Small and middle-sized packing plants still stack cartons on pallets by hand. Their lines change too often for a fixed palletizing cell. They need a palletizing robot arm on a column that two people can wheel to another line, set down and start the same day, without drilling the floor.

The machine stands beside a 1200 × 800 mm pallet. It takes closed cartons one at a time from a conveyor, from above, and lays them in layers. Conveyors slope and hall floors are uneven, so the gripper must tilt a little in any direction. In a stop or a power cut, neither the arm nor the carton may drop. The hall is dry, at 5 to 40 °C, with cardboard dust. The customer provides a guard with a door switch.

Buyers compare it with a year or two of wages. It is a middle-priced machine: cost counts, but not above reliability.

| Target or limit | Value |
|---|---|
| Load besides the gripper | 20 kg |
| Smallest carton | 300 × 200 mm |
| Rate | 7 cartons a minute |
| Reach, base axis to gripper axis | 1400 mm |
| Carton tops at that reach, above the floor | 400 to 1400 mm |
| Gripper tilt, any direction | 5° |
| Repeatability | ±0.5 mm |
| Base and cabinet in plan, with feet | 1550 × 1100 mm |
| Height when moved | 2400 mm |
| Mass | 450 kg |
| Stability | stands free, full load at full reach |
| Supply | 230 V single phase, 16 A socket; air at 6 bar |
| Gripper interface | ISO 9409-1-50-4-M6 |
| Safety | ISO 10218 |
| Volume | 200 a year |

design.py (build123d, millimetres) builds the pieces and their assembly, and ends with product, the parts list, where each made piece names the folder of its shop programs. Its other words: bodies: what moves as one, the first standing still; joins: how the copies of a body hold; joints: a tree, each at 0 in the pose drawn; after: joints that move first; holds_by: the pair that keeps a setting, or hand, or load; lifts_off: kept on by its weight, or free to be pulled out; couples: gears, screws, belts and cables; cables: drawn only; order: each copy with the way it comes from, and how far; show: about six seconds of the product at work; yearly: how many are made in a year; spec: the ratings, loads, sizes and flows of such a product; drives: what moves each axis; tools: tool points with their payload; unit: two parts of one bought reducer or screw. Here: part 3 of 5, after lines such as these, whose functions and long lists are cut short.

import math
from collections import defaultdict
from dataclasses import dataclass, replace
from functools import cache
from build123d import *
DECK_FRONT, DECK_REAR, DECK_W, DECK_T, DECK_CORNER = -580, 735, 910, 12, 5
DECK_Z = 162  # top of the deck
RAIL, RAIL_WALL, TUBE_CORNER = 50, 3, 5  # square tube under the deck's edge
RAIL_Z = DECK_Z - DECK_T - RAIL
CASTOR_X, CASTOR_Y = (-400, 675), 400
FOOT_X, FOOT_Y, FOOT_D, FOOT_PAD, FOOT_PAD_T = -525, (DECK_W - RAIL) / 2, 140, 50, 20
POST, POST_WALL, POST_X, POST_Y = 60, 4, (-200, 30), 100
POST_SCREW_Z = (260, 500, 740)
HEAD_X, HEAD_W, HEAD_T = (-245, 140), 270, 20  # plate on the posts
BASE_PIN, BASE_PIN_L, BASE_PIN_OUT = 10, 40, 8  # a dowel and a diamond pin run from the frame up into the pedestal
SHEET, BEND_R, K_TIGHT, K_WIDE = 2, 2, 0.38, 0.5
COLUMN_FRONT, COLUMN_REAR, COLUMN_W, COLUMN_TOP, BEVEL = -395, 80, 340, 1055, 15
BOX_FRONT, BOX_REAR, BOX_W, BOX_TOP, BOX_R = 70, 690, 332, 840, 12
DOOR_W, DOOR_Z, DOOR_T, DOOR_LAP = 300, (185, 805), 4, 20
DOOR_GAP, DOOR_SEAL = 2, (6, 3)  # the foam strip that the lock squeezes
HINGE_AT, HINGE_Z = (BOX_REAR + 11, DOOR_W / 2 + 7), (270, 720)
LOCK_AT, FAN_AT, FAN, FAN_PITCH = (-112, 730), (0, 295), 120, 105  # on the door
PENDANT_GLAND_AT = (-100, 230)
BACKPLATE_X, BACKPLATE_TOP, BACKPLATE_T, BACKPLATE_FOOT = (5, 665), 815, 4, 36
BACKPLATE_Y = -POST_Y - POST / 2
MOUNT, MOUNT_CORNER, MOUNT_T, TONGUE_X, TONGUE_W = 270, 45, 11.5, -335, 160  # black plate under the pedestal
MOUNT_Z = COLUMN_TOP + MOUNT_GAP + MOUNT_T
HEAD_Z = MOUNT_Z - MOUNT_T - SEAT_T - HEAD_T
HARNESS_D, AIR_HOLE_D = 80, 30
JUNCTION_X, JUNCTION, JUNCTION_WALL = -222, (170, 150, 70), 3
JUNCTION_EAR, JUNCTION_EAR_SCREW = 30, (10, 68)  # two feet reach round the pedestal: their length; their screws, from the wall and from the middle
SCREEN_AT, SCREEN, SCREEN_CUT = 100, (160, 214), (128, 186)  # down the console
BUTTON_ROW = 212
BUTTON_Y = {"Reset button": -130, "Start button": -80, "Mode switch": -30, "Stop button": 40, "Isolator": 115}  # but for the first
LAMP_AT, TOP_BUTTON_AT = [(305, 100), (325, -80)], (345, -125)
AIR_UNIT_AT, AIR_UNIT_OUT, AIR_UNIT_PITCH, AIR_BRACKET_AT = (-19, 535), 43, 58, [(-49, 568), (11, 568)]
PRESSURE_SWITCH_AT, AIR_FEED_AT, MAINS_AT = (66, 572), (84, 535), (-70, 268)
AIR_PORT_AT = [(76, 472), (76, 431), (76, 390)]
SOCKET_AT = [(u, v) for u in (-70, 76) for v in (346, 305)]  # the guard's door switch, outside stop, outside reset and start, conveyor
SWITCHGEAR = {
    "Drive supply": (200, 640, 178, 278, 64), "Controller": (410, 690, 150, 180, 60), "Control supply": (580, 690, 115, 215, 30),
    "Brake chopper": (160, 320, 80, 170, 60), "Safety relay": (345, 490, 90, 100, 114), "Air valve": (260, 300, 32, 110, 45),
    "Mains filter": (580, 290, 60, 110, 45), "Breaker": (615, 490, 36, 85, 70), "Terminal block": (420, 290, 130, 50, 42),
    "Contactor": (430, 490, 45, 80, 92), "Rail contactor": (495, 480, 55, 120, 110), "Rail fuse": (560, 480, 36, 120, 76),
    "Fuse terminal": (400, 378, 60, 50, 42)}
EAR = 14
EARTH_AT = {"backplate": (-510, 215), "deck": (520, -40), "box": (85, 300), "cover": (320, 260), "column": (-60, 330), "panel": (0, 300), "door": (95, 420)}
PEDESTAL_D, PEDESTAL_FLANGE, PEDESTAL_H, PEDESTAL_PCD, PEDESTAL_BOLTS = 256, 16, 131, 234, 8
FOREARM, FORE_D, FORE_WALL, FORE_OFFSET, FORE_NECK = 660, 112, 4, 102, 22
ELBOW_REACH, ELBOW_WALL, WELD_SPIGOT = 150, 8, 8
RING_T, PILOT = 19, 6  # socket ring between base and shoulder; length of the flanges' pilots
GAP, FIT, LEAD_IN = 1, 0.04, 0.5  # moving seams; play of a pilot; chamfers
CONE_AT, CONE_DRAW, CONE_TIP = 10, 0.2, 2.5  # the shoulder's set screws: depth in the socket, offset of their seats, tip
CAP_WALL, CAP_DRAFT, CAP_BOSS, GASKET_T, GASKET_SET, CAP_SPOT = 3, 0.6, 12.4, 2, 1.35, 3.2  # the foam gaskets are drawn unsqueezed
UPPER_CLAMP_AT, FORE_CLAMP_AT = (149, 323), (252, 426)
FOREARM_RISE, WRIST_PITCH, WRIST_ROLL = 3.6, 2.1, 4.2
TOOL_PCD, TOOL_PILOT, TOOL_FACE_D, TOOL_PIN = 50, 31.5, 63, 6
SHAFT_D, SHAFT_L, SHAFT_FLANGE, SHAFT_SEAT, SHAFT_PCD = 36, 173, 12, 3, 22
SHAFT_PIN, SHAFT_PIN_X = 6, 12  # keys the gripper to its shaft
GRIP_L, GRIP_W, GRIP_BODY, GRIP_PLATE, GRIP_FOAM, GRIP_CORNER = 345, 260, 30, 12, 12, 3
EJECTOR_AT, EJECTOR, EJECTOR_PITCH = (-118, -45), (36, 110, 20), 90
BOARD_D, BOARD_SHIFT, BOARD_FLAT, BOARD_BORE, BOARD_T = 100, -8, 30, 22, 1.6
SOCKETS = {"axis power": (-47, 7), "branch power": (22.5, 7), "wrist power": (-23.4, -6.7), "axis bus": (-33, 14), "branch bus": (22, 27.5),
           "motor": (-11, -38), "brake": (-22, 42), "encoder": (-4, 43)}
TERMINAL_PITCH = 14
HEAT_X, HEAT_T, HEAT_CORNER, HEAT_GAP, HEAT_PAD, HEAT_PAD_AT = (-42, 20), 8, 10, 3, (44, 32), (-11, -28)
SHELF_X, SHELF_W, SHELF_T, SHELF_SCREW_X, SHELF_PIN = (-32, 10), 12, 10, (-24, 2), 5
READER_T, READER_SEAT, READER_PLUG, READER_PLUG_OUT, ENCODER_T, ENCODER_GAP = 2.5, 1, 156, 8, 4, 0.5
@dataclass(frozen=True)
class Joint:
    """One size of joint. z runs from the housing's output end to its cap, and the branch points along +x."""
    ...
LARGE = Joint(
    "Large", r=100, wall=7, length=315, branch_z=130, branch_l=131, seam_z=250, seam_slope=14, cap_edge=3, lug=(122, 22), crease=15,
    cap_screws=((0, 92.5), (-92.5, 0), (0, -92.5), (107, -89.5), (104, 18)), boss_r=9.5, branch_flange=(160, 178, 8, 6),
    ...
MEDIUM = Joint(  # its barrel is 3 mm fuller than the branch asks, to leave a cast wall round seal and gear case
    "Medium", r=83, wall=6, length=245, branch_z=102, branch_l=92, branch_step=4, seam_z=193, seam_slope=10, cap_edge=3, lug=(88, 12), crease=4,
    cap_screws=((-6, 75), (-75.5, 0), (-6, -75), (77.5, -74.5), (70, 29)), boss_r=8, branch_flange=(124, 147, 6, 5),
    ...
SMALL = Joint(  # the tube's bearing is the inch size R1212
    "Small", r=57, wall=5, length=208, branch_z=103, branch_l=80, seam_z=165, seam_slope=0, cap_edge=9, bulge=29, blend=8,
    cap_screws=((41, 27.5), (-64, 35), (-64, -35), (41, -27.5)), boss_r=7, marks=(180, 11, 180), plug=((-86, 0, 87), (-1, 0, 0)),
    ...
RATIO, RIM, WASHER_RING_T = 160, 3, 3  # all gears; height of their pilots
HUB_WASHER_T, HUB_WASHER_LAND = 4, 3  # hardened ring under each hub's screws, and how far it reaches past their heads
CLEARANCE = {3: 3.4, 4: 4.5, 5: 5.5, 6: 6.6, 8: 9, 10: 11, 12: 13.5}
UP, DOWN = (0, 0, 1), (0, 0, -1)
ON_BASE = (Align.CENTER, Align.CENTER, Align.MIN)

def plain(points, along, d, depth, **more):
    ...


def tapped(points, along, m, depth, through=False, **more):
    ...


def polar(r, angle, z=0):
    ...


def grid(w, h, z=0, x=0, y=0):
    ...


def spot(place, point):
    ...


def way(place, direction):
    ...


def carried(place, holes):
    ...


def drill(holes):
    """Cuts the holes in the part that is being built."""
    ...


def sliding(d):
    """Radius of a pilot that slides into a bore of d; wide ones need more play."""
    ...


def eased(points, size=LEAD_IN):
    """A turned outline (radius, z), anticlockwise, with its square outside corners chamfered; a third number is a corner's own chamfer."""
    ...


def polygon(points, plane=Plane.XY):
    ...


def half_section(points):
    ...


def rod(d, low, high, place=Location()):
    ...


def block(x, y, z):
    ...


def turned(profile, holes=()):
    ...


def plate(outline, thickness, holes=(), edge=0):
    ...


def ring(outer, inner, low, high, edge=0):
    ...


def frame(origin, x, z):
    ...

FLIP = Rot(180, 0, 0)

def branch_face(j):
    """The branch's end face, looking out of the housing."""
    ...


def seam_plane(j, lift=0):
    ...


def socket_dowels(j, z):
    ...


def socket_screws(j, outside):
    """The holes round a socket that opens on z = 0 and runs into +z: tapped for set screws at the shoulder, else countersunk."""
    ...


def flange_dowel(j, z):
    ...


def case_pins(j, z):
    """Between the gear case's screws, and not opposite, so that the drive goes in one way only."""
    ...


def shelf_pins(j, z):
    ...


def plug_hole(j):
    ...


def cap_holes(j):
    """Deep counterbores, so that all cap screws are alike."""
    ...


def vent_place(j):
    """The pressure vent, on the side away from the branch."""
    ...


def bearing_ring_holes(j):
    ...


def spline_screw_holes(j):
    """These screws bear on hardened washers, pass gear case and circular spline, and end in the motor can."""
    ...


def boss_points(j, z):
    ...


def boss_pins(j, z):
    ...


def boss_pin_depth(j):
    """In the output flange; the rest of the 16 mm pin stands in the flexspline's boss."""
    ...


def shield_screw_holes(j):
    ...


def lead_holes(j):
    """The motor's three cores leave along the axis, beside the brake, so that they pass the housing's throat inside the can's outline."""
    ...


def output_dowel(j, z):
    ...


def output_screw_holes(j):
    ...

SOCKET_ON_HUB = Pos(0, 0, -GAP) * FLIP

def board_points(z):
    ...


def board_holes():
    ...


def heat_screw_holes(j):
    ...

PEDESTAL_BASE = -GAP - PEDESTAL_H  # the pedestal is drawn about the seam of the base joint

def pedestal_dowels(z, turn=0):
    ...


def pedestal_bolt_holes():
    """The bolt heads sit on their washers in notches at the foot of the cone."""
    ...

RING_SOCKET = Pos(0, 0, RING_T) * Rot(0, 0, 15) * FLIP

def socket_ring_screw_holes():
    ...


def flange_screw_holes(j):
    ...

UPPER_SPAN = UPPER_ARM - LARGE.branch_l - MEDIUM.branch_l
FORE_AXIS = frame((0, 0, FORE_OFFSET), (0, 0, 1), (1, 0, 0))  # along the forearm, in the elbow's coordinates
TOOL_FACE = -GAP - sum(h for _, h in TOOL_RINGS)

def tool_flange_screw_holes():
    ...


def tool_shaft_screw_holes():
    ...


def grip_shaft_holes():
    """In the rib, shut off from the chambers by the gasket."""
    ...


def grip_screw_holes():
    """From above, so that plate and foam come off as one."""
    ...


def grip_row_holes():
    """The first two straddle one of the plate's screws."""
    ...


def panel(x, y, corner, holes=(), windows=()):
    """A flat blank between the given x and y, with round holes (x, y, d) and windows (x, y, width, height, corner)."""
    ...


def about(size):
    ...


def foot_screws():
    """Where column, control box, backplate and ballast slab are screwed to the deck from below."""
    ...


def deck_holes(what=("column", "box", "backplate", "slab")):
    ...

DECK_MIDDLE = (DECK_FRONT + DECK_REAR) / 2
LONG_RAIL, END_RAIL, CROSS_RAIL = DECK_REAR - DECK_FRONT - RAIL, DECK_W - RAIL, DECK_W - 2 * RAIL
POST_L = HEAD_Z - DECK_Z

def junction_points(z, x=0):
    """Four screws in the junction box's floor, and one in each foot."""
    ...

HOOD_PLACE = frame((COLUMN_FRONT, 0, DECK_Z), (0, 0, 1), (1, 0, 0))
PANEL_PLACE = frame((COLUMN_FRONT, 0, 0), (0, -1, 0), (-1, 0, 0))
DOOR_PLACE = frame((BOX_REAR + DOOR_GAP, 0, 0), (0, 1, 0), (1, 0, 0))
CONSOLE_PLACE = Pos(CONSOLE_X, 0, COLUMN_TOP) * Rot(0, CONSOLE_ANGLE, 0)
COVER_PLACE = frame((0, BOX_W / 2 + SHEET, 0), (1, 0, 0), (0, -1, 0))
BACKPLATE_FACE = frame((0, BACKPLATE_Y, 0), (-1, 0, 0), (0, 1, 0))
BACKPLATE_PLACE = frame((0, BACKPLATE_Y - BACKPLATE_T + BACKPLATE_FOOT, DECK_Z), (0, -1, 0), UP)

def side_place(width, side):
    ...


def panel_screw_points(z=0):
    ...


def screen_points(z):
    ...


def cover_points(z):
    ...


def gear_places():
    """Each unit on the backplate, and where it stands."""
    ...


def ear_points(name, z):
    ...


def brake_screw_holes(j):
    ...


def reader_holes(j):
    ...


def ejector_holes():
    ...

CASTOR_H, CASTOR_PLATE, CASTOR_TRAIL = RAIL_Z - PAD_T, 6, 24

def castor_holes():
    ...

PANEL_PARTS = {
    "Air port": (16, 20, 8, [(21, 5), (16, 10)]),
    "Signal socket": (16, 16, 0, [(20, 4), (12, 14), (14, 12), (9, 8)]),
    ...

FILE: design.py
def make_panel_part(name):
    thread, behind, bore, steps = PANEL_PARTS[name]
    points, z = [(bore / 2, -behind), (thread / 2, -behind), (thread / 2, 0)], 0
    for d, high in steps:
        points, z = points + [(d / 2, z), (d / 2, z + high)], z + high
    with BuildPart() as part:
        revolve(half_section(eased(points + [(bore / 2, z)], 0.8 * bool(steps))), Axis.Z)
        if name == "Pressure switch":
            with BuildSketch():
                RectangleRounded(30, 30, 3)
            extrude(amount=25)
            add(block(about(22), (-3, 10), (24.4, 25)), mode=Mode.SUBTRACT)  # display
        if name == "Isolator":
            add(block(about(44), about(10), (z, z + 16)))
        if name == "Mode switch":
            add(block(about(20), about(2.5), (z, z + 22)))  # key
    return part.part


LOCK_BEHIND, CAM_T = PANEL_PARTS["Lock barrel"][1] + 0.2, 3
CAM_SET = LOCK_BEHIND - DOOR_T - DOOR_GAP - SHEET  # the cam's tip is cranked to bear on the doorway's rim


def lock_plug_holes():
    return tapped([(0, 0, -LOCK_BEHIND - CAM_T + 0.2)], UP, 4, 9)


def make_lock_plug():
    with BuildPart() as part:
        add([rod(12, -LOCK_BEHIND, 4), rod(17, 4, 7), block(about(8), about(8), (-LOCK_BEHIND - CAM_T + 0.2, -LOCK_BEHIND))])
        add(block(about(2), about(10), (3, 7)), mode=Mode.SUBTRACT)
        drill(lock_plug_holes())
    return part.part


def make_lock_cam():
    z = -LOCK_BEHIND
    with BuildPart() as part:
        extrude(polygon([(9, z), (-16.5, z), (-16.5, z + CAM_SET), (-36, z + CAM_SET), (-36, z + CAM_SET - CAM_T), (-19.5, z + CAM_SET - CAM_T),
                         (-19.5, z - CAM_T), (9, z - CAM_T)], Plane.XZ), amount=8, both=True)
        add(block(about(8.1), about(8.1), (z - CAM_T, z)), mode=Mode.SUBTRACT)
        for side in (-1, 1):  # ramps draw the door onto its seal
            ramp = polygon([(side * 3, z + CAM_SET), (side * 8, z + CAM_SET), (side * 8, z + CAM_SET - 1.6)], Plane.YZ.offset(-36))
            extrude(ramp, amount=20, dir=(1, 0, 0), mode=Mode.SUBTRACT)
    return part.part


def make_hinge_half(upper):
    """A weld-on hinge about z; the upper half's tab lies on the door, the lower one's stands on the box."""
    door, box = DOOR_PLACE.position.X + DOOR_T - HINGE_AT[0], BOX_REAR - HINGE_AT[0]
    with BuildPart() as part:
        if upper:
            add([rod(12, 0, 30), block((door, door + 4), (-20, 0), (2, 28))])
            add(rod(7.1, 0, 24), mode=Mode.SUBTRACT)
        else:
            add([rod(12, -30, 0), rod(7, 0, 22), block((box, 0), (-3, 4), (-28, -2))])
    return part.part


def make_door_seal():
    (wide, thick), x, z = DOOR_SEAL, DOOR_W / 2 - 6, (DOOR_Z[0] + 6, DOOR_Z[1] - 6)
    return plate(panel((-x, x), z, 10, windows=[(0, sum(z) / 2, 2 * (x - wide), z[1] - z[0] - 2 * wide, 10 - wide)]), thick)


def fan_holes():
    return plain(grid(FAN_PITCH, FAN_PITCH, 26), DOWN, CLEARANCE[4], 26)


def make_fan():
    with BuildPart() as part:
        with BuildSketch():
            RectangleRounded(FAN, FAN, 6)
            Circle(57, mode=Mode.SUBTRACT)
        extrude(amount=25)
        add([rod(42, 2, 25), block(about(FAN - 2), about(5), (22, 25)), block(about(5), about(FAN - 2), (22, 25))])
        add([Rot(0, 0, 360 * k / 7) * Pos(37, 0, 11) * Rot(35, 0, 0) * block(about(36), about(24), about(1.5)) for k in range(7)])
        with BuildSketch(Plane.XY.offset(25)):  # finger guard
            for r in range(56, 10, -8):
                Circle(r)
                Circle(r - 1.6, mode=Mode.SUBTRACT)
            for turn in (-45, 45):
                SlotCenterToCenter(FAN_PITCH * math.sqrt(2), 7, rotation=turn)
        extrude(amount=1)
        drill(fan_holes())
    return part.part


PENDANT_SIDE, PENDANT_Y = [(0, 420), (12, 425), (45, 500), (82, 600), (86, 640), (55, 664), (0, 664)], (-148, 70)
MAGNET, MAGNET_AT = (30, 5), [(u, v, 0) for u in (-100, 22) for v in (480, 620)]


def make_pendant():
    """Drawn on the door's face: across, height, out."""
    side = Plane((PENDANT_Y[0], 0, 0), x_dir=(0, 0, 1), z_dir=(-1, 0, 0))
    with BuildPart() as part:
        extrude(polygon(PENDANT_SIDE, side), amount=PENDANT_Y[1] - PENDANT_Y[0], dir=(1, 0, 0))
        fillet(part.edges().filter_by(Axis.X).filter_by_position(Axis.Z, 20, 100), 14)
        add([rod(MAGNET[0], 0, MAGNET[1], Pos(p)) for p in MAGNET_AT], mode=Mode.SUBTRACT)
        add(frame((sum(PENDANT_Y) / 2, 550, 63.5), (1, 0, 0), (0, -37, 100)) * block(about(150), about(86), (-1.5, 5)), mode=Mode.SUBTRACT)  # screen
    return part.part


def make_pendant_magnet():
    return turned(ring(MAGNET[0] - FIT, 0, 0, MAGNET[1]))


def make_pendant_grip():
    side = Plane((PENDANT_Y[0], 0, 0), x_dir=(0, 0, 1), z_dir=(-1, 0, 0))
    with BuildPart() as part:
        extrude(polygon([(26, 520), (48, 512), (78, 598), (56, 606)], side), amount=9, dir=(-1, 0, 0))
        fillet(part.edges().filter_by(Axis.X), 5)
    return part.part


def screen_holes():
    return plain(screen_points(5), DOWN, CLEARANCE[4], 5)


def make_touch_screen():
    with BuildPart() as part:
        add(block((SCREEN_AT - SCREEN_CUT[0] / 2 + 1, SCREEN_AT + SCREEN_CUT[0] / 2 - 1), about(SCREEN_CUT[1] - 2), (-30, 0)))
        with BuildSketch(), Locations((SCREEN_AT, 0)):
            RectangleRounded(*SCREEN, 5)
        extrude(amount=5)
        with Locations((SCREEN_AT, 0, 5)):
            Box(100, 165, 2, mode=Mode.SUBTRACT)
        drill(screen_holes())
    return part.part


def ear_holes(name):
    return plain(ear_points(name, 2), DOWN, CLEARANCE[4], 2)


def make_switchgear(name):
    """A case on a foot with screw ears, stepped down to a terminal row at each end."""
    w, h, deep = SWITCHGEAR[name][2:]
    with BuildPart() as part:
        Box(w, h + 2 * EAR, 2, align=ON_BASE)
        Box(w, h, deep / 2, align=ON_BASE)
        Box(w, h - 28, deep, align=ON_BASE)
        with Locations((0, 0, deep / 2)), GridLocations(10, h - 14, min(int(w / 10) - 1, 8), 2):
            Cylinder(3, 6, mode=Mode.SUBTRACT)  # terminal screws
        if h > 120:
            with Locations((0, 0, deep)), GridLocations(0, 12, 1, int(h / 24)):
                Box(w - 24, 4, 3, mode=Mode.SUBTRACT)  # vents
        drill(ear_holes(name))
    return part.part


LUG_T, LUG_BARREL, LUG_L, WASHER_T, STUD_L, STUD_FLANGE = 0.8, 4, 11.3, 1.2, 12, 1


def make_earth_stud():
    return turned([(0, 0), (3.25, 0), (3.25, STUD_FLANGE - 0.25), (3, STUD_FLANGE), (2.5, STUD_FLANGE), (2.5, STUD_L - 0.5), (2, STUD_L), (0, STUD_L)])


def make_earth_lug():
    barrel = frame((0, 0, LUG_BARREL / 2), UP, (-1, 0, 0))
    with BuildPart() as part:
        add([rod(9.5, 0, LUG_T), block((-7.1, 0), about(3.4), (0, LUG_T)), rod(LUG_BARREL, 6.5, LUG_L, barrel)])
        add([rod(5.3, 0, LUG_T), rod(LUG_BARREL - 2 * LUG_T, 7.2, LUG_L, barrel)], mode=Mode.SUBTRACT)
    return part.part


def make_earth_lock_washer():
    return turned(ring(9.2, 5.1, 0, WASHER_T))


def make_hose_bush():
    """Lines the way from the junction box down through mounting plate, hood and head plate."""
    r, length = AIR_HOLE_D / 2, JUNCTION_WALL + MOUNT_Z - HEAD_Z
    return turned(eased([(r - 3, -length), (r, -length, 1), (r, -JUNCTION_WALL), (r + 0.3, 0.5 - JUNCTION_WALL), (r + 0.3, 0), (r + 4, 0), (r + 4, 2), (r - 3, 2, 1)]))


JUNCTION_GLAND = frame((-JUNCTION[0] / 2, 0, JUNCTION[2] / 2), UP, (-1, 0, 0))
LID_T = 4


def junction_floor_holes():
    return plain(junction_points(JUNCTION_WALL), DOWN, CLEARANCE[4], JUNCTION_WALL)


def junction_lid_points(z):
    return grid(JUNCTION[0] - 16, JUNCTION[1] - 16, z)


def junction_threads():
    return tapped(junction_lid_points(JUNCTION[2] - LID_T), DOWN, 4, 12)


def make_junction_box():
    w, d, high = JUNCTION
    with BuildPart() as part:
        extrude(panel(about(w), about(d), 4), amount=high - LID_T)
        with BuildSketch():
            add(panel((0, w / 2 + JUNCTION_EAR), about(d), 1))
            with Locations((-JUNCTION_X, 0)):
                Circle(PEDESTAL_D / 2 + 1, mode=Mode.SUBTRACT)
        extrude(amount=JUNCTION_WALL)
        with BuildSketch(Plane.XY.offset(JUNCTION_WALL)):
            Rectangle(w - 2 * JUNCTION_WALL, d - 2 * JUNCTION_WALL)
            with Locations(*junction_lid_points(0)):
                Rectangle(12, 12, mode=Mode.SUBTRACT)
        extrude(amount=high, mode=Mode.SUBTRACT)
        add([rod(AIR_HOLE_D, 0, JUNCTION_WALL), rod(25.4, -JUNCTION_WALL, 0, JUNCTION_GLAND)], mode=Mode.SUBTRACT)
        drill(junction_floor_holes() + junction_threads())
    return part.part


def junction_lid_holes():
    return plain(junction_lid_points(LID_T), DOWN, CLEARANCE[4], LID_T, sink=9.2)


def make_junction_lid():
    return plate(panel(about(JUNCTION[0]), about(JUNCTION[1]), 4), LID_T, junction_lid_holes())


# The air unit is drawn about the regulator's axis at the height of its ports; x runs to the lubricator, and +y to the panel.
BOWL_THREAD, G14, AIR_INLET = 36, 13.157, Rot(0, -90, 0)  # G14: the G1/4 thread


def air_bracket_holes():
    return plain([(u - AIR_UNIT_AT[0], AIR_UNIT_OUT - 2.5, v - AIR_UNIT_AT[1]) for u, v in AIR_BRACKET_AT], (0, 1, 0), CLEARANCE[4], 2.5)


def make_air_unit_body():
    with BuildPart() as part:
        for x, top in ((0, 24), (AIR_UNIT_PITCH, 16)):
            with BuildSketch(Plane.XY.offset(-38)), Locations((x, 0)):
                RectangleRounded(53, 53, 8)
            extrude(amount=38 + top)
        add(block((0, AIR_UNIT_PITCH), about(36), about(32)))
        add(rod(40, 26, 44, frame((0, 0, 0), UP, (0, -1, 0))))  # gauge
        add(rod(10, 16, 19, Pos(AIR_UNIT_PITCH + 15, -15)))  # oil screw
        add([rod(BOWL_THREAD, -38, -28, Pos(x, 0)) for x in (0, AIR_UNIT_PITCH)] + [rod(G14, 14, 27, AIR_INLET)], mode=Mode.SUBTRACT)
        drill(tapped([(AIR_UNIT_PITCH, 0, 16)], DOWN, 8, 8))
        outlet = Vector(AIR_FEED_AT[0] - AIR_UNIT_AT[0], 0, 0)
        add([rod(17, 80, outlet.X + 9, frame((0, 0, 0), UP, (1, 0, 0))), rod(15, 0, AIR_UNIT_OUT - 15, frame(outlet, UP, (0, 1, 0)))])
    return part.part


def make_air_unit_knob():
    with BuildPart() as part:
        add([block(about(56), (-26, AIR_UNIT_OUT), (24, 26.5)), block(about(76), (AIR_UNIT_OUT - 2.5, AIR_UNIT_OUT), (24, 40))])
        revolve(half_section(eased([(0, 26.5), (21, 26.5), (21, 35), (17, 35), (17, 84), (0, 84)], 2)), Axis.Z)
        drill(air_bracket_holes())
    return part.part

def make_air_unit_bowl():
    with BuildPart() as part:
        revolve(half_section([(0, -120), (9, -120), (14, -117), (19, -110), (21, -100), (21, -38), (BOWL_THREAD / 2, -38), (BOWL_THREAD / 2, -30), (0, -30)]), Axis.Z)
        add(block(about(14), (-25, -18), (-54, -39)))  # catch
        add(block(about(6), (-22, -19.5), (-104, -60)), mode=Mode.SUBTRACT)  # sight slot
        drill(tapped([(0, 0, -120)], UP, 8, 8))
    return part.part


def make_air_unit_plug():
    """The filter's drain, and the lubricator's filler."""
    return turned(eased([(0, -6), (4, -6), (4, 0), (8.5, 0), (8.5, 21, 2), (0, 21)]))


def make_air_coupler():
    """Shut-off cock and quick coupling in the G1/4 inlet."""
    profile = [(4, 17), (G14 / 2, 17), (G14 / 2, 26.5), (9, 26.5), (9, 50), (13, 50), (13, 76), (9, 76), (9, 96), (12, 96), (12, 118), (4, 118)]
    with BuildPart() as part:
        revolve(half_section(eased(profile, 1)), Axis.Z)
        add([rod(16, 8, 16, frame((0, 0, 63), UP, (0, -1, 0))), block(about(24), (-24, -16), (60, 66))])  # the cock's knob
    return part.part


def make_mains_plug():
    return turned(eased([(0, 0), (10, 0), (14, 20), (25, 35), (25, 95), (21.5, 95), (21.5, 130), (19, 130), (19, 100), (0, 100)], 1))


# ================================================================ where every copy goes, and in which order
PLACES, BODIES, JOINS, SCREWS, DOWELS, DIAMOND_PINS = defaultdict(list), defaultdict(list), [], {}, {}, {}
HERE = Location()
X, Y = Vector(1, 0, 0), Vector(0, 1, 0)


def fit(piece, body, *places):
    """Places copies of a piece on a body, and gives their names."""
    names = []
    for place in places:
        PLACES[piece].append(place)
        names.append(f"{piece}-{len(PLACES[piece])}")
    BODIES[body] += names
    return names


def put(names, direction=UP, travel=100):
    return [{"put": names, "from": [round(v, 6) for v in Vector(direction)], "travel": travel}]


def group(name, steps, direction, travel):
    return [{"group": name, "steps": steps}] + put(["@" + name], direction, travel)


def join(kind, these, those):
    JOINS.extend([a, b, kind] for a in these for b in those)
    return these


def at_hole(h, depth):
    return Location(Plane(h.at + h.along * depth, z_dir=-h.along))


def screws(m, length, holes, place, body, standard="ISO4762", travel=80):
    """A screw in each of the holes of a piece; one step for each direction."""
    piece = {"ISO4762": "Cap screw", "ISO7380": "Button screw", "ISO10642": "Countersunk screw", "SEMS": "Washer screw"}[standard] + f" M{m}x{length}"
    SCREWS[piece] = (standard, m, length)
    ways = defaultdict(list)
    for h in carried(place, holes):
        ways[tuple(round(-v, 6) + 0 for v in h.along)] += fit(piece, body, at_hole(h, (h.sink - 2.24 * m) / 2 if standard == "ISO10642" else h.seat[1]))
    return [step for direction, names in ways.items() for step in put(names, direction, max(travel, length + 20))]


def screws_from_aside(m, length, holes, place, body, clear=4, standard="ISO4762"):
    """Screws under an overhang: each comes in radially, and then down its hole."""
    (step,) = screws(m, length, holes, place, body, standard)
    return [{"put": [name], "path": [list(Vector(step["from"]) * (length + clear)), list(way(place, (h.at.X, h.at.Y, 0)) * 2)]} for name, h in zip(step["put"], holes)]


def dowels(d, length, points, direction, deep, place, body, host, travel=80, round_pins=1):
    """Pins set so deep into the host; direction is the way they stand out. Only so many are round, and pressed. The others are diamond pins,
    bonded with retaining compound, and relieved toward the round one or else toward the pilot, so that all go in however their distance scatters."""
    out, names = way(place, direction), []
    feet = [spot(place, p) - out * deep for p in points]
    for foot in feet[:round_pins]:
        piece = f"Dowel {d}x{length}"
        DOWELS[piece] = (d, length)
        names += join("press", fit(piece, body, Location(Plane(foot, z_dir=out))), host)
    for foot, p in list(zip(feet, points))[round_pins:]:
        piece = f"{'Diamond' if 2 * deep == length else 'Short-head diamond'} pin {d}x{length}"
        DIAMOND_PINS[piece] = (d, length, deep)
        relief = foot - feet[0] if round_pins else way(place, tuple(p)[:2])
        names += join("glue", fit(piece, body, frame(foot, relief, out)), host)
    return put(names, out, travel)


def panel_part(piece, place, wall, body="frame"):
    """A part through a panel's hole from outside, and its lock nut from inside."""
    thread = PANEL_PARTS[piece][0]
    return (put(fit(piece, body, place), way(place, UP), 70)
            + put(fit(f"Lock nut M{thread}", body, place * Pos(0, 0, -wall) * FLIP), way(place, DOWN), PANEL_PARTS[piece][1] + 2))


def clinch_nuts(m, places, host):
    return put(join("press", fit(f"Clinch nut M{m}", "frame", *places), host), way(places[0], UP), 20)


def foot_nuts(what, host, thickness, side=0):
    return clinch_nuts(6, [Pos(x, y, DECK_Z + thickness) for x, y in foot_screws()[what] if y * side >= 0], host)


EARTH_FACES = {"backplate": BACKPLATE_FACE, "deck": Pos(0, 0, DECK_Z), "box": COVER_PLACE * Pos(0, 0, 2 * SHEET), "cover": COVER_PLACE * Pos(0, 0, SHEET),
               "column": frame((0, COLUMN_W / 2 - SHEET, 0), X, -Y), "panel": PANEL_PLACE, "door": DOOR_PLACE}


def earth_place(where):
    """On the inner face, with the lug's barrel downward."""
    return EARTH_FACES[where] * Pos(*EARTH_AT[where]) * (FLIP * Rot(0, 0, -90) if where in ("panel", "door") else Rot(0, 0, 90))


def earth_stud(where, host, body="frame"):
    place = earth_place(where)
    steps = put(join("weld", fit("Earth stud", body, place), host), way(place, UP), 20)
    for piece, z in (("Earth lug", 0), ("Earth lock washer", LUG_T), ("Earth nut", LUG_T + WASHER_T)):
        steps += put(fit(piece, body, place * Pos(0, 0, STUD_FLANGE + z)), way(place, UP), 20)
    return steps


def from_below(what):
    return screws(6, 20, deck_holes([what]), Pos(0, 0, DECK_Z - DECK_T), "frame")


def weld(piece, places, hosts, direction, travel=120, body="frame"):
    names = join("weld", fit(piece, body, *places), hosts)
    return names, put(names, direction, travel)


def deck_steps():
    rail_z, deck = RAIL_Z + RAIL / 2, fit("Deck plate", "frame", Pos(0, 0, DECK_Z - DECK_T))
    steps = put(deck)
    long, step = weld("Long rail", [Pos(DECK_MIDDLE, side * END_RAIL / 2, rail_z) * Rot(0, 0, 90 + 90 * side) for side in (-1, 1)], deck, DOWN)
    steps += step
    steps += weld("End rail", [Pos(DECK_MIDDLE + side * LONG_RAIL / 2, 0, rail_z) * Rot(0, 0, 90 * side) for side in (-1, 1)], deck + long, DOWN)[1]
    steps += weld("Cross rail", [Pos(x, 0, rail_z) * Rot(0, 0, 90) for x in POST_X], deck + long, DOWN)[1]
    for side, rail in zip((-1, 1), long):
        steps += weld("Castor pad", [Pos(x, side * CASTOR_Y, CASTOR_H) for x in CASTOR_X], [rail], DOWN)[1]
        steps += weld("Foot pad", [Pos(FOOT_X, side * FOOT_Y, RAIL_Z - FOOT_PAD_T)], [rail], DOWN)[1]
    posts, step = weld("Post", [frame((x, y, DECK_Z + POST_L / 2), UP, X) for x in POST_X for y in (-POST_Y, POST_Y)], deck, UP)
    steps += step
    head, step = weld("Head plate", [Pos(0, 0, HEAD_Z)], posts, UP)
    steps += step + weld("Seat ring", [Pos(0, 0, HEAD_Z + HEAD_T)], head, UP)[1] + earth_stud("deck", deck)
    for (x, side), swivel in zip([(x, side) for x in CASTOR_X for side in (-1, 1)], (270, 180, 270, 0)):
        place = Pos(x, side * CASTOR_Y, 0) * Rot(0, 0, swivel)
        steps += put([n for part, x in (("frame", 0), ("wheel", 0), ("pad foot", CASTOR_TRAIL), ("thumbwheel", CASTOR_TRAIL))
                      for n in fit(f"Castor {part}", "frame", place * Pos(x, 0))], DOWN)
        steps += screws(8, 16, castor_holes(), place, "frame", travel=100)
    for side in (-1, 1):
        place = Pos(FOOT_X, side * FOOT_Y, 0)
        foot = put(fit("Levelling foot", "frame", place)) + put(fit("Foot nut", "frame", place * Pos(0, 0, RAIL_Z - FOOT_PAD_T - 8)), UP, 50)
        steps += group(f"foot {side + 1}", foot, DOWN, 60)
    return steps


def cabinet_steps():
    backplate = fit("Backplate", "frame", BACKPLATE_PLACE)
    gear = put(backplate) + foot_nuts("backplate", backplate, BACKPLATE_T) + earth_stud("backplate", backplate)
    for name, place in gear_places():
        gear += put(fit(name, "frame", BACKPLATE_FACE * place), Y, 130) + screws(4, 6, ear_holes(name), BACKPLATE_FACE * place, "frame", travel=130)
    steps = group("switchgear", gear, -Y, 400) + from_below("backplate")
    steps += screws(4, 8, plain([(POST_X[1], BACKPLATE_Y - BACKPLATE_T, z) for z in POST_SCREW_Z], Y, 5.5, BACKPLATE_T), HERE, "frame", "ISO7380")

    wrap = fit("Box wrap", "frame", frame((BOX_REAR, 0, DECK_Z), UP, -X))
    box = put(wrap)
    for side, name in ((-1, "Near box side"), (1, "Far box side")):
        sheet = join("weld", fit(name, "frame", side_place(BOX_W, side)), wrap)
        fittings = earth_stud("box", sheet) + clinch_nuts(4, [COVER_PLACE * Pos(p) for p in cover_points(2 * SHEET)], sheet) if side > 0 else []
        box += group(name.lower(), put(sheet) + foot_nuts("box", sheet, SHEET, side) + fittings, Y * side, 100)
    hinges = [Pos(*HINGE_AT, z) for z in HINGE_Z]
    box += weld("Hinge pin half", hinges, wrap, X)[1]
    door, lock = fit("Door", "door", DOOR_PLACE), DOOR_PLACE * Pos(*LOCK_AT, DOOR_T)
    fan = DOOR_PLACE * Pos(*FAN_AT) * FLIP
    leaf = put(door) + weld("Hinge barrel half", hinges, door, X, body="door")[1] + earth_stud("door", door, "door")
    leaf += put(fit("Fan", "door", fan), -X) + screws(4, 30, fan_holes(), fan, "door")
    leaf += put(join("glue", fit("Door seal", "door", DOOR_PLACE * Pos(0, 0, -DOOR_SEAL[1])), door), -X)
    leaf += panel_part("Pendant gland", DOOR_PLACE * Pos(*PENDANT_GLAND_AT, DOOR_T), DOOR_T, "door")
    barrel_in, nut_on = panel_part("Lock barrel", lock, DOOR_T, "door")
    barrel_in["put"] += fit("Lock plug", "lock", lock)
    box += [{"group": "door", "steps": leaf + [barrel_in, nut_on]}, {"put": ["@door"], "path": [[0, 0, 24], [120, 0, 0]]}]
    box += put(fit("Lock cam", "lock", lock), -X, 40) + screws(4, 8, plain([(0, 0, -LOCK_BEHIND - CAM_T)], UP, 4, CAM_T), lock, "lock", "ISO7380")
    steps += group("control box", box, X, 750) + from_below("box")

    hood = fit("Hood", "frame", HOOD_PLACE)
    column = put(hood) + clinch_nuts(4, [PANEL_PLACE * Pos(p) * FLIP for p in panel_screw_points(-SHEET)], hood)
    column += clinch_nuts(4, [CONSOLE_PLACE * Pos(p) * FLIP for p in screen_points(-SHEET)], hood)
    for side, name in ((-1, "Near column side"), (1, "Far column side")):
        sheet = join("weld", fit(name, "frame", side_place(COLUMN_W, side)), hood)
        column += group(name.lower(), put(sheet) + foot_nuts("column", sheet, SHEET, side) + (earth_stud("column", sheet) if side > 0 else []), Y * side, 100)
    for x, y in LAMP_AT:
        column += panel_part("Signal lamp", Pos(x, y, COLUMN_TOP), SHEET)
    column += panel_part("Top button", Pos(*TOP_BUTTON_AT, COLUMN_TOP), SHEET)
    for name, y in BUTTON_Y.items():
        column += panel_part(name, CONSOLE_PLACE * Pos(BUTTON_ROW, y), SHEET)
    column += put(fit("Touch screen", "frame", CONSOLE_PLACE), way(CONSOLE_PLACE, UP)) + screws(4, 10, screen_holes(), CONSOLE_PLACE, "frame", "ISO7380")
    steps += group("column", column, UP, 950) + from_below("column")

    sheet, face = fit("Service panel", "frame", PANEL_PLACE), PANEL_PLACE * Pos(0, 0, SHEET)
    service = put(sheet) + clinch_nuts(4, [PANEL_PLACE * Pos(*p) * FLIP for p in AIR_BRACKET_AT], sheet) + earth_stud("panel", sheet)
    for name, points in (("Air port", [*AIR_PORT_AT, AIR_FEED_AT]), ("Signal socket", SOCKET_AT), ("Mains connector", [MAINS_AT]), ("Pressure switch", [PRESSURE_SWITCH_AT])):
        for p in points:
            service += panel_part(name, face * Pos(*p), SHEET)
    bowls = [AIR_UNIT * Pos(x, 0) for x in (0, AIR_UNIT_PITCH)]
    unit = fit("Air unit body", "frame", AIR_UNIT) + fit("Air unit knob", "frame", AIR_UNIT) + fit("Air unit bowl", "frame", *bowls)
    unit += fit("Air unit plug", "frame", bowls[0] * Pos(0, 0, -120) * FLIP, bowls[1] * Pos(0, 0, 16))
    service += put(unit, -X) + screws(4, 8, air_bracket_holes(), AIR_UNIT, "frame", travel=100)
    steps += group("service panel", service, -X, 100) + screws(4, 8, plain(panel_screw_points(SHEET), DOWN, 5, SHEET), PANEL_PLACE, "frame", "ISO7380")
    steps += put(fit("Air coupler", "frame", AIR_UNIT * AIR_INLET), Y)

    cover = fit("Side cover", "frame", COVER_PLACE)
    steps += group("side cover", put(cover) + earth_stud("cover", cover), Y, 100) + screws(4, 8, plain(cover_points(0), UP, 5, SHEET), COVER_PLACE, "frame", "ISO7380")
    steps += put(fit("Ballast slab", "frame", Pos(0, 0, DECK_Z))) + from_below("slab")
    on_door = DOOR_PLACE * Pos(0, 0, DOOR_T)
    pendant = fit("Pendant", "door", on_door)
    magnets = join("magnet", join("glue", fit("Pendant magnet", "door", *(on_door * Pos(p) for p in MAGNET_AT)), pendant), door)
    steps += group("pendant", put(pendant + fit("Pendant grip", "door", on_door)) + put(magnets, -X), X, 100)
    steps += put(join("glue", fit("Hood seal", "frame", Pos(0, 0, COLUMN_TOP)), hood))
    steps += dowels(BASE_PIN, BASE_PIN_L, pedestal_dowels(MOUNT_Z + BASE_PIN_OUT - BASE_PIN_L / 2, -90), UP, BASE_PIN_L / 2, HERE, "frame", ["Seat ring-1", "Head plate-1"])
    mount = put(fit("Mounting plate", "frame", Pos(0, 0, MOUNT_Z - MOUNT_T))) + panel_part("Harness gland", Pos(0, 0, MOUNT_Z), MOUNT_T)
    return steps + group("mounting plate", mount, UP, 100)


def junction_steps():
    place = Pos(JUNCTION_X, 0, MOUNT_Z)
    lid = place * Pos(0, 0, JUNCTION[2] - LID_T)
    steps = group("junction box", put(fit("Junction box", "frame", place)) + panel_part("Conduit gland", place * JUNCTION_GLAND, JUNCTION_WALL), UP, 100)
    steps += screws(4, 10, junction_floor_holes(), place, "frame")
    steps += put(join("press", fit("Hose bush", "frame", place * Pos(0, 0, JUNCTION_WALL)), ["Junction box-1"]), UP, 120)
    return steps + put(fit("Junction lid", "frame", lid)) + screws(4, 12, junction_lid_holes(), lid, "frame", "ISO10642")


AIR_UNIT = frame((COLUMN_FRONT - SHEET - AIR_UNIT_OUT, -AIR_UNIT_AT[0], AIR_UNIT_AT[1]), -Y, UP)
WRIST_SOCKET = branch_face(SMALL) * FLIP
J1 = frame((0, 0, MOUNT_Z - PEDESTAL_BASE), -Y, UP)
J2 = J1 * branch_face(LARGE) * Pos(0, 0, RING_T + GAP)
UPPER = J2 * branch_face(LARGE)
J3 = UPPER * Pos(0, 0, UPPER_SPAN) * FLIP * branch_face(MEDIUM).inverse()
ELBOW = J3 * SOCKET_ON_HUB * Rot(0, 0, 90 + FOREARM_RISE)
FORE = ELBOW * FORE_AXIS
FORE_END = FORE * Pos(0, 0, FOREARM - SMALL.branch_l) * SOCKET_ON_HUB.inverse()
J4 = FORE_END * SOCKET_ON_HUB * WRIST_SOCKET.inverse()
J5 = J4 * SOCKET_ON_HUB * Rot(0, 0, WRIST_PITCH) * WRIST_SOCKET.inverse()
J6 = J5 * SOCKET_ON_HUB * Rot(0, 0, WRIST_ROLL - 90) * WRIST_SOCKET.inverse()
TOOL = J6 * Pos(0, 0, TOOL_FACE)
GRIPPER = TOOL * Pos(0, 0, -SHAFT_L) * FLIP
FOAM = GRIPPER * Pos(0, 0, GRIP_BODY + GRIP_PLATE)
EJECTOR_PLACE = GRIPPER * Pos(*EJECTOR_AT) * FLIP
CLAMPS = [("Upper arm", "upper arm", UPPER * Pos(0, 0, z) * Rot(0, 0, 90)) for z in UPPER_CLAMP_AT]
CLAMPS += [("Forearm", "forearm", FORE * Pos(0, 0, z) * Rot(0, 0, -110)) for z in FORE_CLAMP_AT]


@dataclass(frozen=True)
class Station:
    """One axis: its size, where its housing and its hub stand, and the bodies that carry them."""
    name: str
    size: Joint
    place: Location
    hub_place: Location
    hub: str
    housing_body: str
    output_body: str
    speed: int
    range: tuple
    painted: str = ""

    rotor_body = property(lambda a: a.name + " rotor")
    housing_turns = property(lambda a: a.size is LARGE)


def hub_in(socket):
    return socket * SOCKET_ON_HUB.inverse()


SWING = 170
AXES = [
    Station("base", LARGE, J1, J1, "Pedestal", "turret", "frame", 89, (-SWING, SWING)),
    Station("shoulder", LARGE, J2, hub_in(J1 * branch_face(LARGE) * RING_SOCKET), "Large hub", "upper arm", "turret", 89, (-SWING, SWING)),
    Station("elbow", MEDIUM, J3, hub_in(ELBOW), "Medium hub", "upper arm", "forearm", 148, (FOREARM_RISE - 90 - SWING, FOREARM_RISE - 90 + SWING)),
    Station("wrist pitch", SMALL, J4, hub_in(J5 * WRIST_SOCKET), "Small hub", "forearm", "wrist", 178, (-SWING, SWING)),
    Station("wrist roll", SMALL, J5, hub_in(J6 * WRIST_SOCKET), "Small hub", "wrist", "head", 178, (-SWING, SWING)),
    Station("tool turn", SMALL, J6, J6, "Tool flange", "head", "tool", 178, (-SWING, SWING), "Head"),
]
DRIVE_PARTS = {}


def drive_steps(a):
    """The round cup meshes with the circular spline first, while a bench mandrel in the roller bearing's place centres it. The wave generator is
    turned in last, in open view, and the mesh is checked to be even. Then the motor goes on, its rotor still free, and only then its brake."""
    j, place, fixed, turning, spinning = a.size, a.place, a.housing_body, a.output_body, a.rotor_body
    back, front = way(place, UP), way(place, DOWN)

    def part(name, body=fixed, where=place):
        return fit(f"{j.name} {name}", body, where)

    def ball_bearing(end, z, bonded_in=()):
        where = place * Pos(0, 0, z)
        return put(join("press", part(f"{end} bearing inner ring", spinning, where), shaft) + join("glue", part(f"{end} bearing outer ring", fixed, where), bonded_in), back)

    can, shaft, shield = part("motor can"), part("rotor shaft", spinning), part("end shield")
    stator, rotor = join("glue", part("stator"), can), join("glue", part("rotor", spinning), shaft)
    ends = [place * Pos(0, 0, z) for z in (j.stack_z - j.motor[4], j.stack_end)]
    motor = put(can) + ball_bearing("front", j.front_z, can) + put(stator + fit(f"{j.name} end winding", fixed, *ends), back)
    motor += group(a.name + " rotor", put(shaft) + put(rotor, back, 130) + put(join("press", part("tube seal", spinning), shaft), front, 20), back, 130)
    motor += ball_bearing("rear", j.bearing_z) + put(fit(f"{j.kind} wave spring", fixed, place * Pos(0, 0, j.spring_z)), back)
    motor += put(fit(f"{j.kind} spring shim", fixed, place * Pos(0, 0, j.shim_z)), back) + put(shield, back) + screws(j.can[1], 16, shield_screw_holes(j), place, fixed)
    motor += put(join("glue", fit(f"{j.name} lead bush", fixed, *(place * Pos(h.at) for h in lead_holes(j))), shield), back, 30)

    flange, cup, washer_z = part("output flange", turning, a.hub_place), part("flexspline", turning, a.hub_place), j.boss_z + j.gear.boss_t
    output = put(flange) + dowels(j.gear.boss_pins[0], 16, boss_pins(j, j.boss_z), UP, boss_pin_depth(j), a.hub_place, turning, flange, round_pins=0)
    output += dowels(j.output[4], 16, output_dowel(j, j.flange_z), DOWN, 8, a.hub_place, turning, flange, round_pins=0)
    output += put(cup, back) + put(part("washer ring", turning, a.hub_place * Pos(0, 0, washer_z)), back)
    output += screws(*j.gear.boss_screw, plain(boss_points(j, washer_z + WASHER_RING_T), DOWN, j.gear.boss_screw[0], WASHER_RING_T), a.hub_place, turning)

    wave = join("glue", part("wave generator", spinning), shaft)
    steps = put(part("gear case")) + put(part("spline O-ring", fixed, place * Pos(0, 0, j.spline_z - j.gland / 2)), back) + put(part("circular spline"), back)
    steps += group(a.name + " output", output, front, 100) + put(wave, back)
    steps += put(part("spline O-ring", fixed, place * Pos(0, 0, j.back_z + j.gland / 2)), back) + group(a.name + " motor", motor, back, 100)
    steps += screws(j.gear.thread, j.gear.screw, spline_screw_holes(j), place, fixed, "SEMS")
    steps += put(part("roller inner ring", turning, a.hub_place) + part("roller outer ring"), front)
    steps += put(part("brake") + part("brake disc", spinning), back) + screws(j.brake[2], j.brake[1] // 5 * 5 + 5, brake_screw_holes(j), place, fixed)
    DRIVE_PARTS[a.name] = stator + rotor, wave + cup
    return steps


def joint_steps(a):
    """The drive goes into its housing from the output end, and gets its hub, encoders and board."""
    j, place, fixed, turning = a.size, a.place, a.housing_body, a.output_body
    back, front = way(place, UP), way(place, DOWN)
    housing_copy = fit(f"{a.painted or j.name} housing", fixed, place)
    (port,) = carried(place, plug_hole(j))
    steps = put(housing_copy) + put(fit("Port plug", fixed, at_hole(port, 0)), -port.along, 20)
    steps += dowels(j.case_pin, 2 * j.case_pin + 4, case_pins(j, j.seat_z), DOWN, j.case_pin + 2, place, fixed, housing_copy, round_pins=j.round_pins)
    steps += dowels(SHELF_PIN, 16, shelf_pins(j, j.heat_z), UP, 16 - HEAT_T, place, fixed, housing_copy)
    steps += put(fit(f"{j.name} throat O-ring", fixed, place * Pos(0, 0, j.seat_z + j.gland / 2)), front)
    steps += group(a.name + " drive", drive_steps(a), front, j.length)
    steps += put(fit(f"{j.name} bearing ring", fixed, place), front) + screws(j.flange[4], j.flange[5], bearing_ring_holes(j), place, fixed)
    steps += put(join("press", fit(f"{j.name} lip seal", fixed, place), housing_copy), front)
    hub = fit(a.hub, turning, a.hub_place)
    tube = join("glue", fit(f"{j.name} cable tube", turning, a.hub_place), hub)
    carrier = put(hub) + put(tube, back, 40)
    if a.hub == "Pedestal":
        carrier += put(join("press", fit("Wear sleeve", turning, a.hub_place), hub), back, j.length)
    if a.hub.endswith("hub"):
        carrier += dowels(j.socket[6], 16, socket_dowels(j, j.socket[1]), UP, 8, a.hub_place * SOCKET_ON_HUB, turning, hub, round_pins=j.round_pins)
    steps += group(a.name + " hub", carrier, front, j.length)
    if a.hub == "Tool flange":
        steps += screws(j.output[2], 35, tool_flange_screw_holes(), a.hub_place, turning, "SEMS")
    else:
        under = a.hub_place * Pos(0, 0, -HUB_WASHER_T)
        steps += put(fit(f"{j.name} hub washer", turning, under * Pos(0, 0, j.out_z - j.web)), front, 180)
        steps += screws(j.output[2], j.output[3], output_screw_holes(j), under, turning, travel=180)

    reader, bearing, heat, board = (place * Pos(0, 0, z) for z in (j.reader_z, j.reader_z + READER_T, j.heat_z, j.board_z))
    kind, shaft = j.kind, f"{j.name} rotor shaft"
    sink = fit("Heat plate" if j is LARGE else f"{j.name} heat plate", fixed, heat)
    steps += put(join("glue", fit(f"{kind} motor encoder ring", a.rotor_body, reader), [f"{shaft}-{len(PLACES[shaft])}"]), back)
    steps += put(join("glue", fit(f"{kind} output encoder ring", turning, reader), tube), back)
    steps += put(join("press", fit(f"{kind} tube bearing inner ring", turning, bearing), tube) + fit(f"{kind} tube bearing outer ring", fixed, bearing), back)
    bridge = put(sink) + put(fit(f"{kind} encoder reader", fixed, reader), front) + screws(3, 8, reader_holes(j), reader, fixed)
    steps += group(a.name + " heat plate", bridge, back, 100) + screws(5, 12, heat_screw_holes(j), heat, fixed)
    steps += put(join("glue", fit("Heat pad", fixed, heat * Pos(*HEAT_PAD_AT, HEAT_T)), sink), back)
    steps += put(fit("Board sleeve", fixed, *(heat * Pos(p) for p in board_points(HEAT_T))), back)
    card = fit("Drive board", fixed, board)
    steps += put(card, back) + screws(3, 10, board_holes(), board, fixed)
    return steps + put(join("press", fit("Board grommet", fixed, board * Pos(0, 0, BOARD_T)), card), back)


def cap_steps(a):
    j, back = a.size, way(a.place, UP)
    steps = put(fit(f"{j.name} gasket", a.housing_body, a.place * seam_plane(j, (GASKET_SET - GASKET_T) / 2)), back)
    cover = fit(f"{a.painted or j.name} cap", a.housing_body, a.place)
    if j is LARGE:
        vent = a.place * vent_place(j)
        steps += group(a.name + " cap", put(cover) + put(join("glue", fit("Vent", a.housing_body, vent), cover), way(vent, UP)), back, 120)
    else:
        steps += put(cover, back)
    return steps + screws(4, 16, cap_holes(j), a.place, a.housing_body, travel=120)


def cone_screws(socket, body):
    """The shoulder's set screws, each with its cone on the flank of its seat."""
    d, _, _, _, m, length, _ = LARGE.socket
    sunk = LARGE.branch_r - (sliding(d) - m / 2 + CONE_DRAW + CONE_TIP / 2 + length)
    return [step for h in carried(socket, socket_screws(LARGE, 2 * LARGE.branch_r)) for step in put(fit("Cone screw", body, at_hole(h, sunk)), -h.along, 50)]


def radial_screws(j, outside, socket, body):
    return screws(j.socket[4], j.socket[5], socket_screws(j, outside), socket, body, "ISO10642", 30)


def arm_steps():
    base, shoulder, elbow, *wrists = AXES
    steps = group("base joint", joint_steps(base), UP, 200) + screws_from_aside(12, 60, pedestal_bolt_holes(), J1, "frame", standard="SEMS")
    ring_place = J1 * branch_face(LARGE)
    steps += dowels(6, 16, flange_dowel(LARGE, 0), UP, 8, ring_place, "turret", ["Large housing-1"])
    steps += put(fit("Socket ring", "turret", ring_place), -Y) + screws(8, 20, socket_ring_screw_holes(), ring_place, "turret")
    steps += group("shoulder joint", joint_steps(shoulder), -Y, 100) + cone_screws(ring_place * RING_SOCKET, "turret")

    top = J3 * branch_face(MEDIUM)
    tube = fit("Upper arm tube", "upper arm", UPPER)
    link = put(tube) + weld("Shoulder flange", [UPPER], tube, DOWN, body="upper arm")[1] + weld("Elbow flange", [top], tube, UP, body="upper arm")[1]
    steps += dowels(6, 16, flange_dowel(LARGE, 0), UP, 8, UPPER, "upper arm", ["Large housing-2"])
    steps += group("upper arm", link, UP, 100) + screws(8, 30, flange_screw_holes(LARGE), UPPER, "upper arm", travel=50)
    joint = joint_steps(elbow) + dowels(5, 16, flange_dowel(MEDIUM, 0), UP, 8, top, "upper arm", ["Medium housing-1"])
    steps += group("elbow joint", joint, UP, 100) + screws_from_aside(6, 30, flange_screw_holes(MEDIUM), top, "upper arm")

    along, tube = way(FORE, UP), fit("Forearm tube", "forearm", FORE)
    link = put(tube) + weld("Forearm elbow", [ELBOW], tube, -along, body="forearm")[1]
    end, step = weld("Forearm end", [FORE_END], tube, along, body="forearm")
    link += step + dowels(SMALL.socket[6], 16, socket_dowels(SMALL, SMALL.socket[1]), UP, 8, J4 * WRIST_SOCKET, "forearm", end, round_pins=SMALL.round_pins)
    steps += group("forearm", link, Y, 100) + radial_screws(MEDIUM, 2 * MEDIUM.branch_r, ELBOW, "forearm")
    for a in wrists:
        socket = a.place * WRIST_SOCKET
        steps += group(a.name + " joint", joint_steps(a), way(socket, UP), 100) + radial_screws(SMALL, 2 * SMALL.branch_r, socket, a.housing_body)

    below, plate_place = way(TOOL, DOWN), FOAM * Pos(0, 0, -GRIP_PLATE)
    steps += dowels(TOOL_PIN, 16, [polar(TOOL_PCD / 2, 45)], DOWN, 8, TOOL, "tool", ["Tool flange-1"], round_pins=0)
    shaft = fit("Tool shaft", "tool", TOOL)
    steps += put(shaft, below) + screws(6, 25, tool_shaft_screw_holes(), TOOL, "tool")
    steps += dowels(SHAFT_PIN, 16, [(SHAFT_PIN_X, 0, SHAFT_SEAT)], UP, 8, GRIPPER, "tool", shaft, round_pins=0)
    body = put(fit("Gripper body", "tool", GRIPPER)) + put(fit("Ejector", "tool", EJECTOR_PLACE), -below) + screws(4, 20, ejector_holes(), EJECTOR_PLACE, "tool")
    body += screws(4, 6, grip_row_holes(), GRIPPER, "tool", "ISO7380")
    steps += group("gripper body", body, below, 60) + screws(6, 25, grip_shaft_holes(), GRIPPER, "tool")
    steps += put(fit("Gripper gasket", "tool", GRIPPER * Pos(0, 0, GRIP_BODY + (GASKET_SET - GASKET_T) / 2)), below)
    suction = fit("Suction plate", "tool", plate_place)
    steps += group("suction face", put(suction) + put(join("glue", fit("Foam pad", "tool", FOAM), suction), below), below, 60)
    steps += screws_from_aside(4, 30, grip_screw_holes(), GRIPPER, "tool", 10)
    for link, on, place in CLAMPS:  # the bands are opened and laid round the tubes
        steps += [{"put": join("clamp", fit(f"{link} clamp", on, place), [f"{link} tube-1"]), "in_place": "opened"}]
        steps += put(fit(f"{link} conduit holder", on, place), way(place, X))
    return steps + [step for a in AXES for step in cap_steps(a)]


PLUG_PLACE = frame((-120, 560, 25), UP, X)
ORDER = deck_steps() + cabinet_steps() + arm_steps() + junction_steps() + put(fit("Mains plug", "frame", PLUG_PLACE), Y)


# ================================================================ cables and air lines
CORES_OVER_BOARD, LEADS_OVER_BOARD = 29, 24  # the cables cross over the board's tallest parts


def bent(corners, radius):
    """Points and headings along a run whose corners are rounded."""
    corners = [Vector(c) for c in corners]
    heads = [(b - a).normalized() for a, b in zip(corners, corners[1:])]
    run = [(corners[0], heads[0])]
    for corner, before, after in zip(corners[1:], heads, heads[1:]):
        reach = radius * math.tan(math.radians(before.get_angle(after)) / 2)
        run += [(corner - before * reach, before), (corner + after * reach, after)]
    run.append((corners[-1], heads[-1]))
    return [p for k, p in enumerate(run) if k == 0 or (p[0] - run[k - 1][0]).length > 1]


def arch(a, b, top, d):
    """Up from a, across at the height top, and down toward b, in bends for a cable of d."""
    a, b = Vector(a[0], a[1], top), Vector(b[0], b[1], top)
    fall = Vector(0, 0, min(3.3 * d, (b - a).length / 2))
    return bent([a - fall, a, b, b - fall], fall.Z)


def on(body, run, place=HERE):
    return [[body, [round(v, 2) for v in spot(place, p)], [round(v, 4) for v in way(place, d)]] for p, d in run]


def reverse(through):
    return [[body, p, [-v for v in d]] for body, p, d in through[::-1]]


def cable(d, colour, through):
    return {"d": d, "finish": colour + " rubber", "through": through}


def core(j, k, side):
    """Core k of the harness (plus, minus, bus): its pin on the board, and its place across the bundle."""
    x, y = SOCKETS[f"{side} bus" if k == 2 else f"{side} power"]
    across = (-(j.wires[0] + j.wires[1]) / 2, (j.wires[0] - j.wires[1]) / 2, j.wires[0])[k]
    return (x, y + (k - 0.5) * TERMINAL_PITCH * (k < 2)), across


def through_axis(a, k, gauge):
    """From the board, down the cable tube. The wrist's thinner plus core starts behind the elbow board's fuse."""
    j, (pin, across) = a.size, core(gauge, k, "axis")
    pin, top = SOCKETS["wrist power"] if j is MEDIUM and k == 0 else pin, j.board_z + BOARD_T
    return on(a.housing_body, [((*pin, top), UP), *arch(pin, (0, across), top + CORES_OVER_BOARD, gauge.wires[k == 2]), ((0, across, j.reader_z - 20), DOWN)], a.place)


def through_branch(a, k, gauge, reach):
    """From the board, past the motor and out of the branch."""
    j, (pin, across) = a.size, core(gauge, k, "branch")
    top = j.board_z + BOARD_T
    fall = bent([(j.lane, across, top), (j.lane, across, j.branch_z), (j.branch_l + reach, across, j.branch_z)], 3.4 * max(gauge.wires[:2]))
    return on(a.housing_body, [((*pin, top), UP), *arch(pin, (j.lane, across), top + CORES_OVER_BOARD, gauge.wires[k == 2]), *fall[1:]], a.place)


def terminal(name, end, pole=0):
    """A screw in the upper (1) or lower (-1) terminal row of a unit on the backplate."""
    x, z, w, h, deep = SWITCHGEAR[name]
    return Vector(x + 10 * pole, BACKPLATE_Y + deep / 2, z + end * (h / 2 - 7))

def harness():
    base, shoulder, elbow, pitch, roll, turn = AXES
    cables = []
    for k, colour in enumerate(("red", "black", "green")):
        def gauge(j):
            return j.wires[k == 2]
        source, across = terminal(*(("Rail contactor", 1, -1.5), ("Drive supply", 1, -2.5), ("Fuse terminal", 1, -2))[k]), core(LARGE, k, "axis")[1]
        rise = bent([source, (source.X, 0, source.Z), (across, 0, source.Z), (across, 0, MOUNT_Z + PEDESTAL_H + 30)], 30)
        cables.append(cable(gauge(LARGE), colour, on("frame", rise) + reverse(through_axis(base, k, LARGE))))
        cables.append(cable(gauge(LARGE), colour, through_branch(base, k, LARGE, 50) + reverse(through_axis(shoulder, k, LARGE))))
        cables.append(cable(gauge(MEDIUM), colour, through_branch(shoulder, k, MEDIUM, 60) + reverse(through_branch(elbow, k, MEDIUM, 60))))
        across = core(SMALL, k, "axis")[1]
        bend = on("forearm", bent([(0, across, -30), (0, across, FORE_OFFSET), (ELBOW_REACH, across, FORE_OFFSET)], 60), ELBOW)
        cables.append(cable(gauge(SMALL), colour, through_axis(elbow, k, SMALL) + bend + reverse(through_branch(pitch, k, SMALL, 40))))
        for a, b in ((pitch, roll), (roll, turn)):
            cables.append(cable(gauge(SMALL), colour, through_axis(a, k, SMALL) + reverse(through_branch(b, k, SMALL, 16))))
    return cables


def joint_leads(a):
    """The motor's three cores, brake and encoder, each round the board's edge to its terminal or socket."""
    j, top, clear = a.size, a.size.board_z + BOARD_T, BOARD_D / 2 + 15

    def lead(d, colour, corners, pin):
        run = bent([*corners, Vector(corners[-1].X, corners[-1].Y, top)], 3.2 * d)
        return cable(d, colour, on(a.housing_body, run[:-1] + arch(tuple(corners[-1]), pin, top + LEADS_OVER_BOARD, d) + [((*pin, top), DOWN)], a.place))

    def outward(angle, r, z):
        return [polar(r, angle, z), polar(clear, angle, z)]

    cables, (x, y) = [], SOCKETS["motor"]
    for k, (angle, hole) in enumerate(zip(j.leads, lead_holes(j))):
        start = Vector(hole.at.X, hole.at.Y, j.stack_end + j.motor[4])
        corners = [start] + outward(angle, math.hypot(start.X, start.Y), j.shield_end + 10) * bool(j.bulge)
        cables.append(lead(j.wires[2], "orange", corners, (x + (1 - k if j.bulge else k - 1) * TERMINAL_PITCH, y)))
    return cables + [lead(3, "blue", outward(163, j.brake[0] / 2, j.brake_end - 6), SOCKETS["brake"]),
                     lead(3, "grey", outward(READER_PLUG, j.reader / 2 + READER_PLUG_OUT, j.reader_z - 2), SOCKETS["encoder"])]
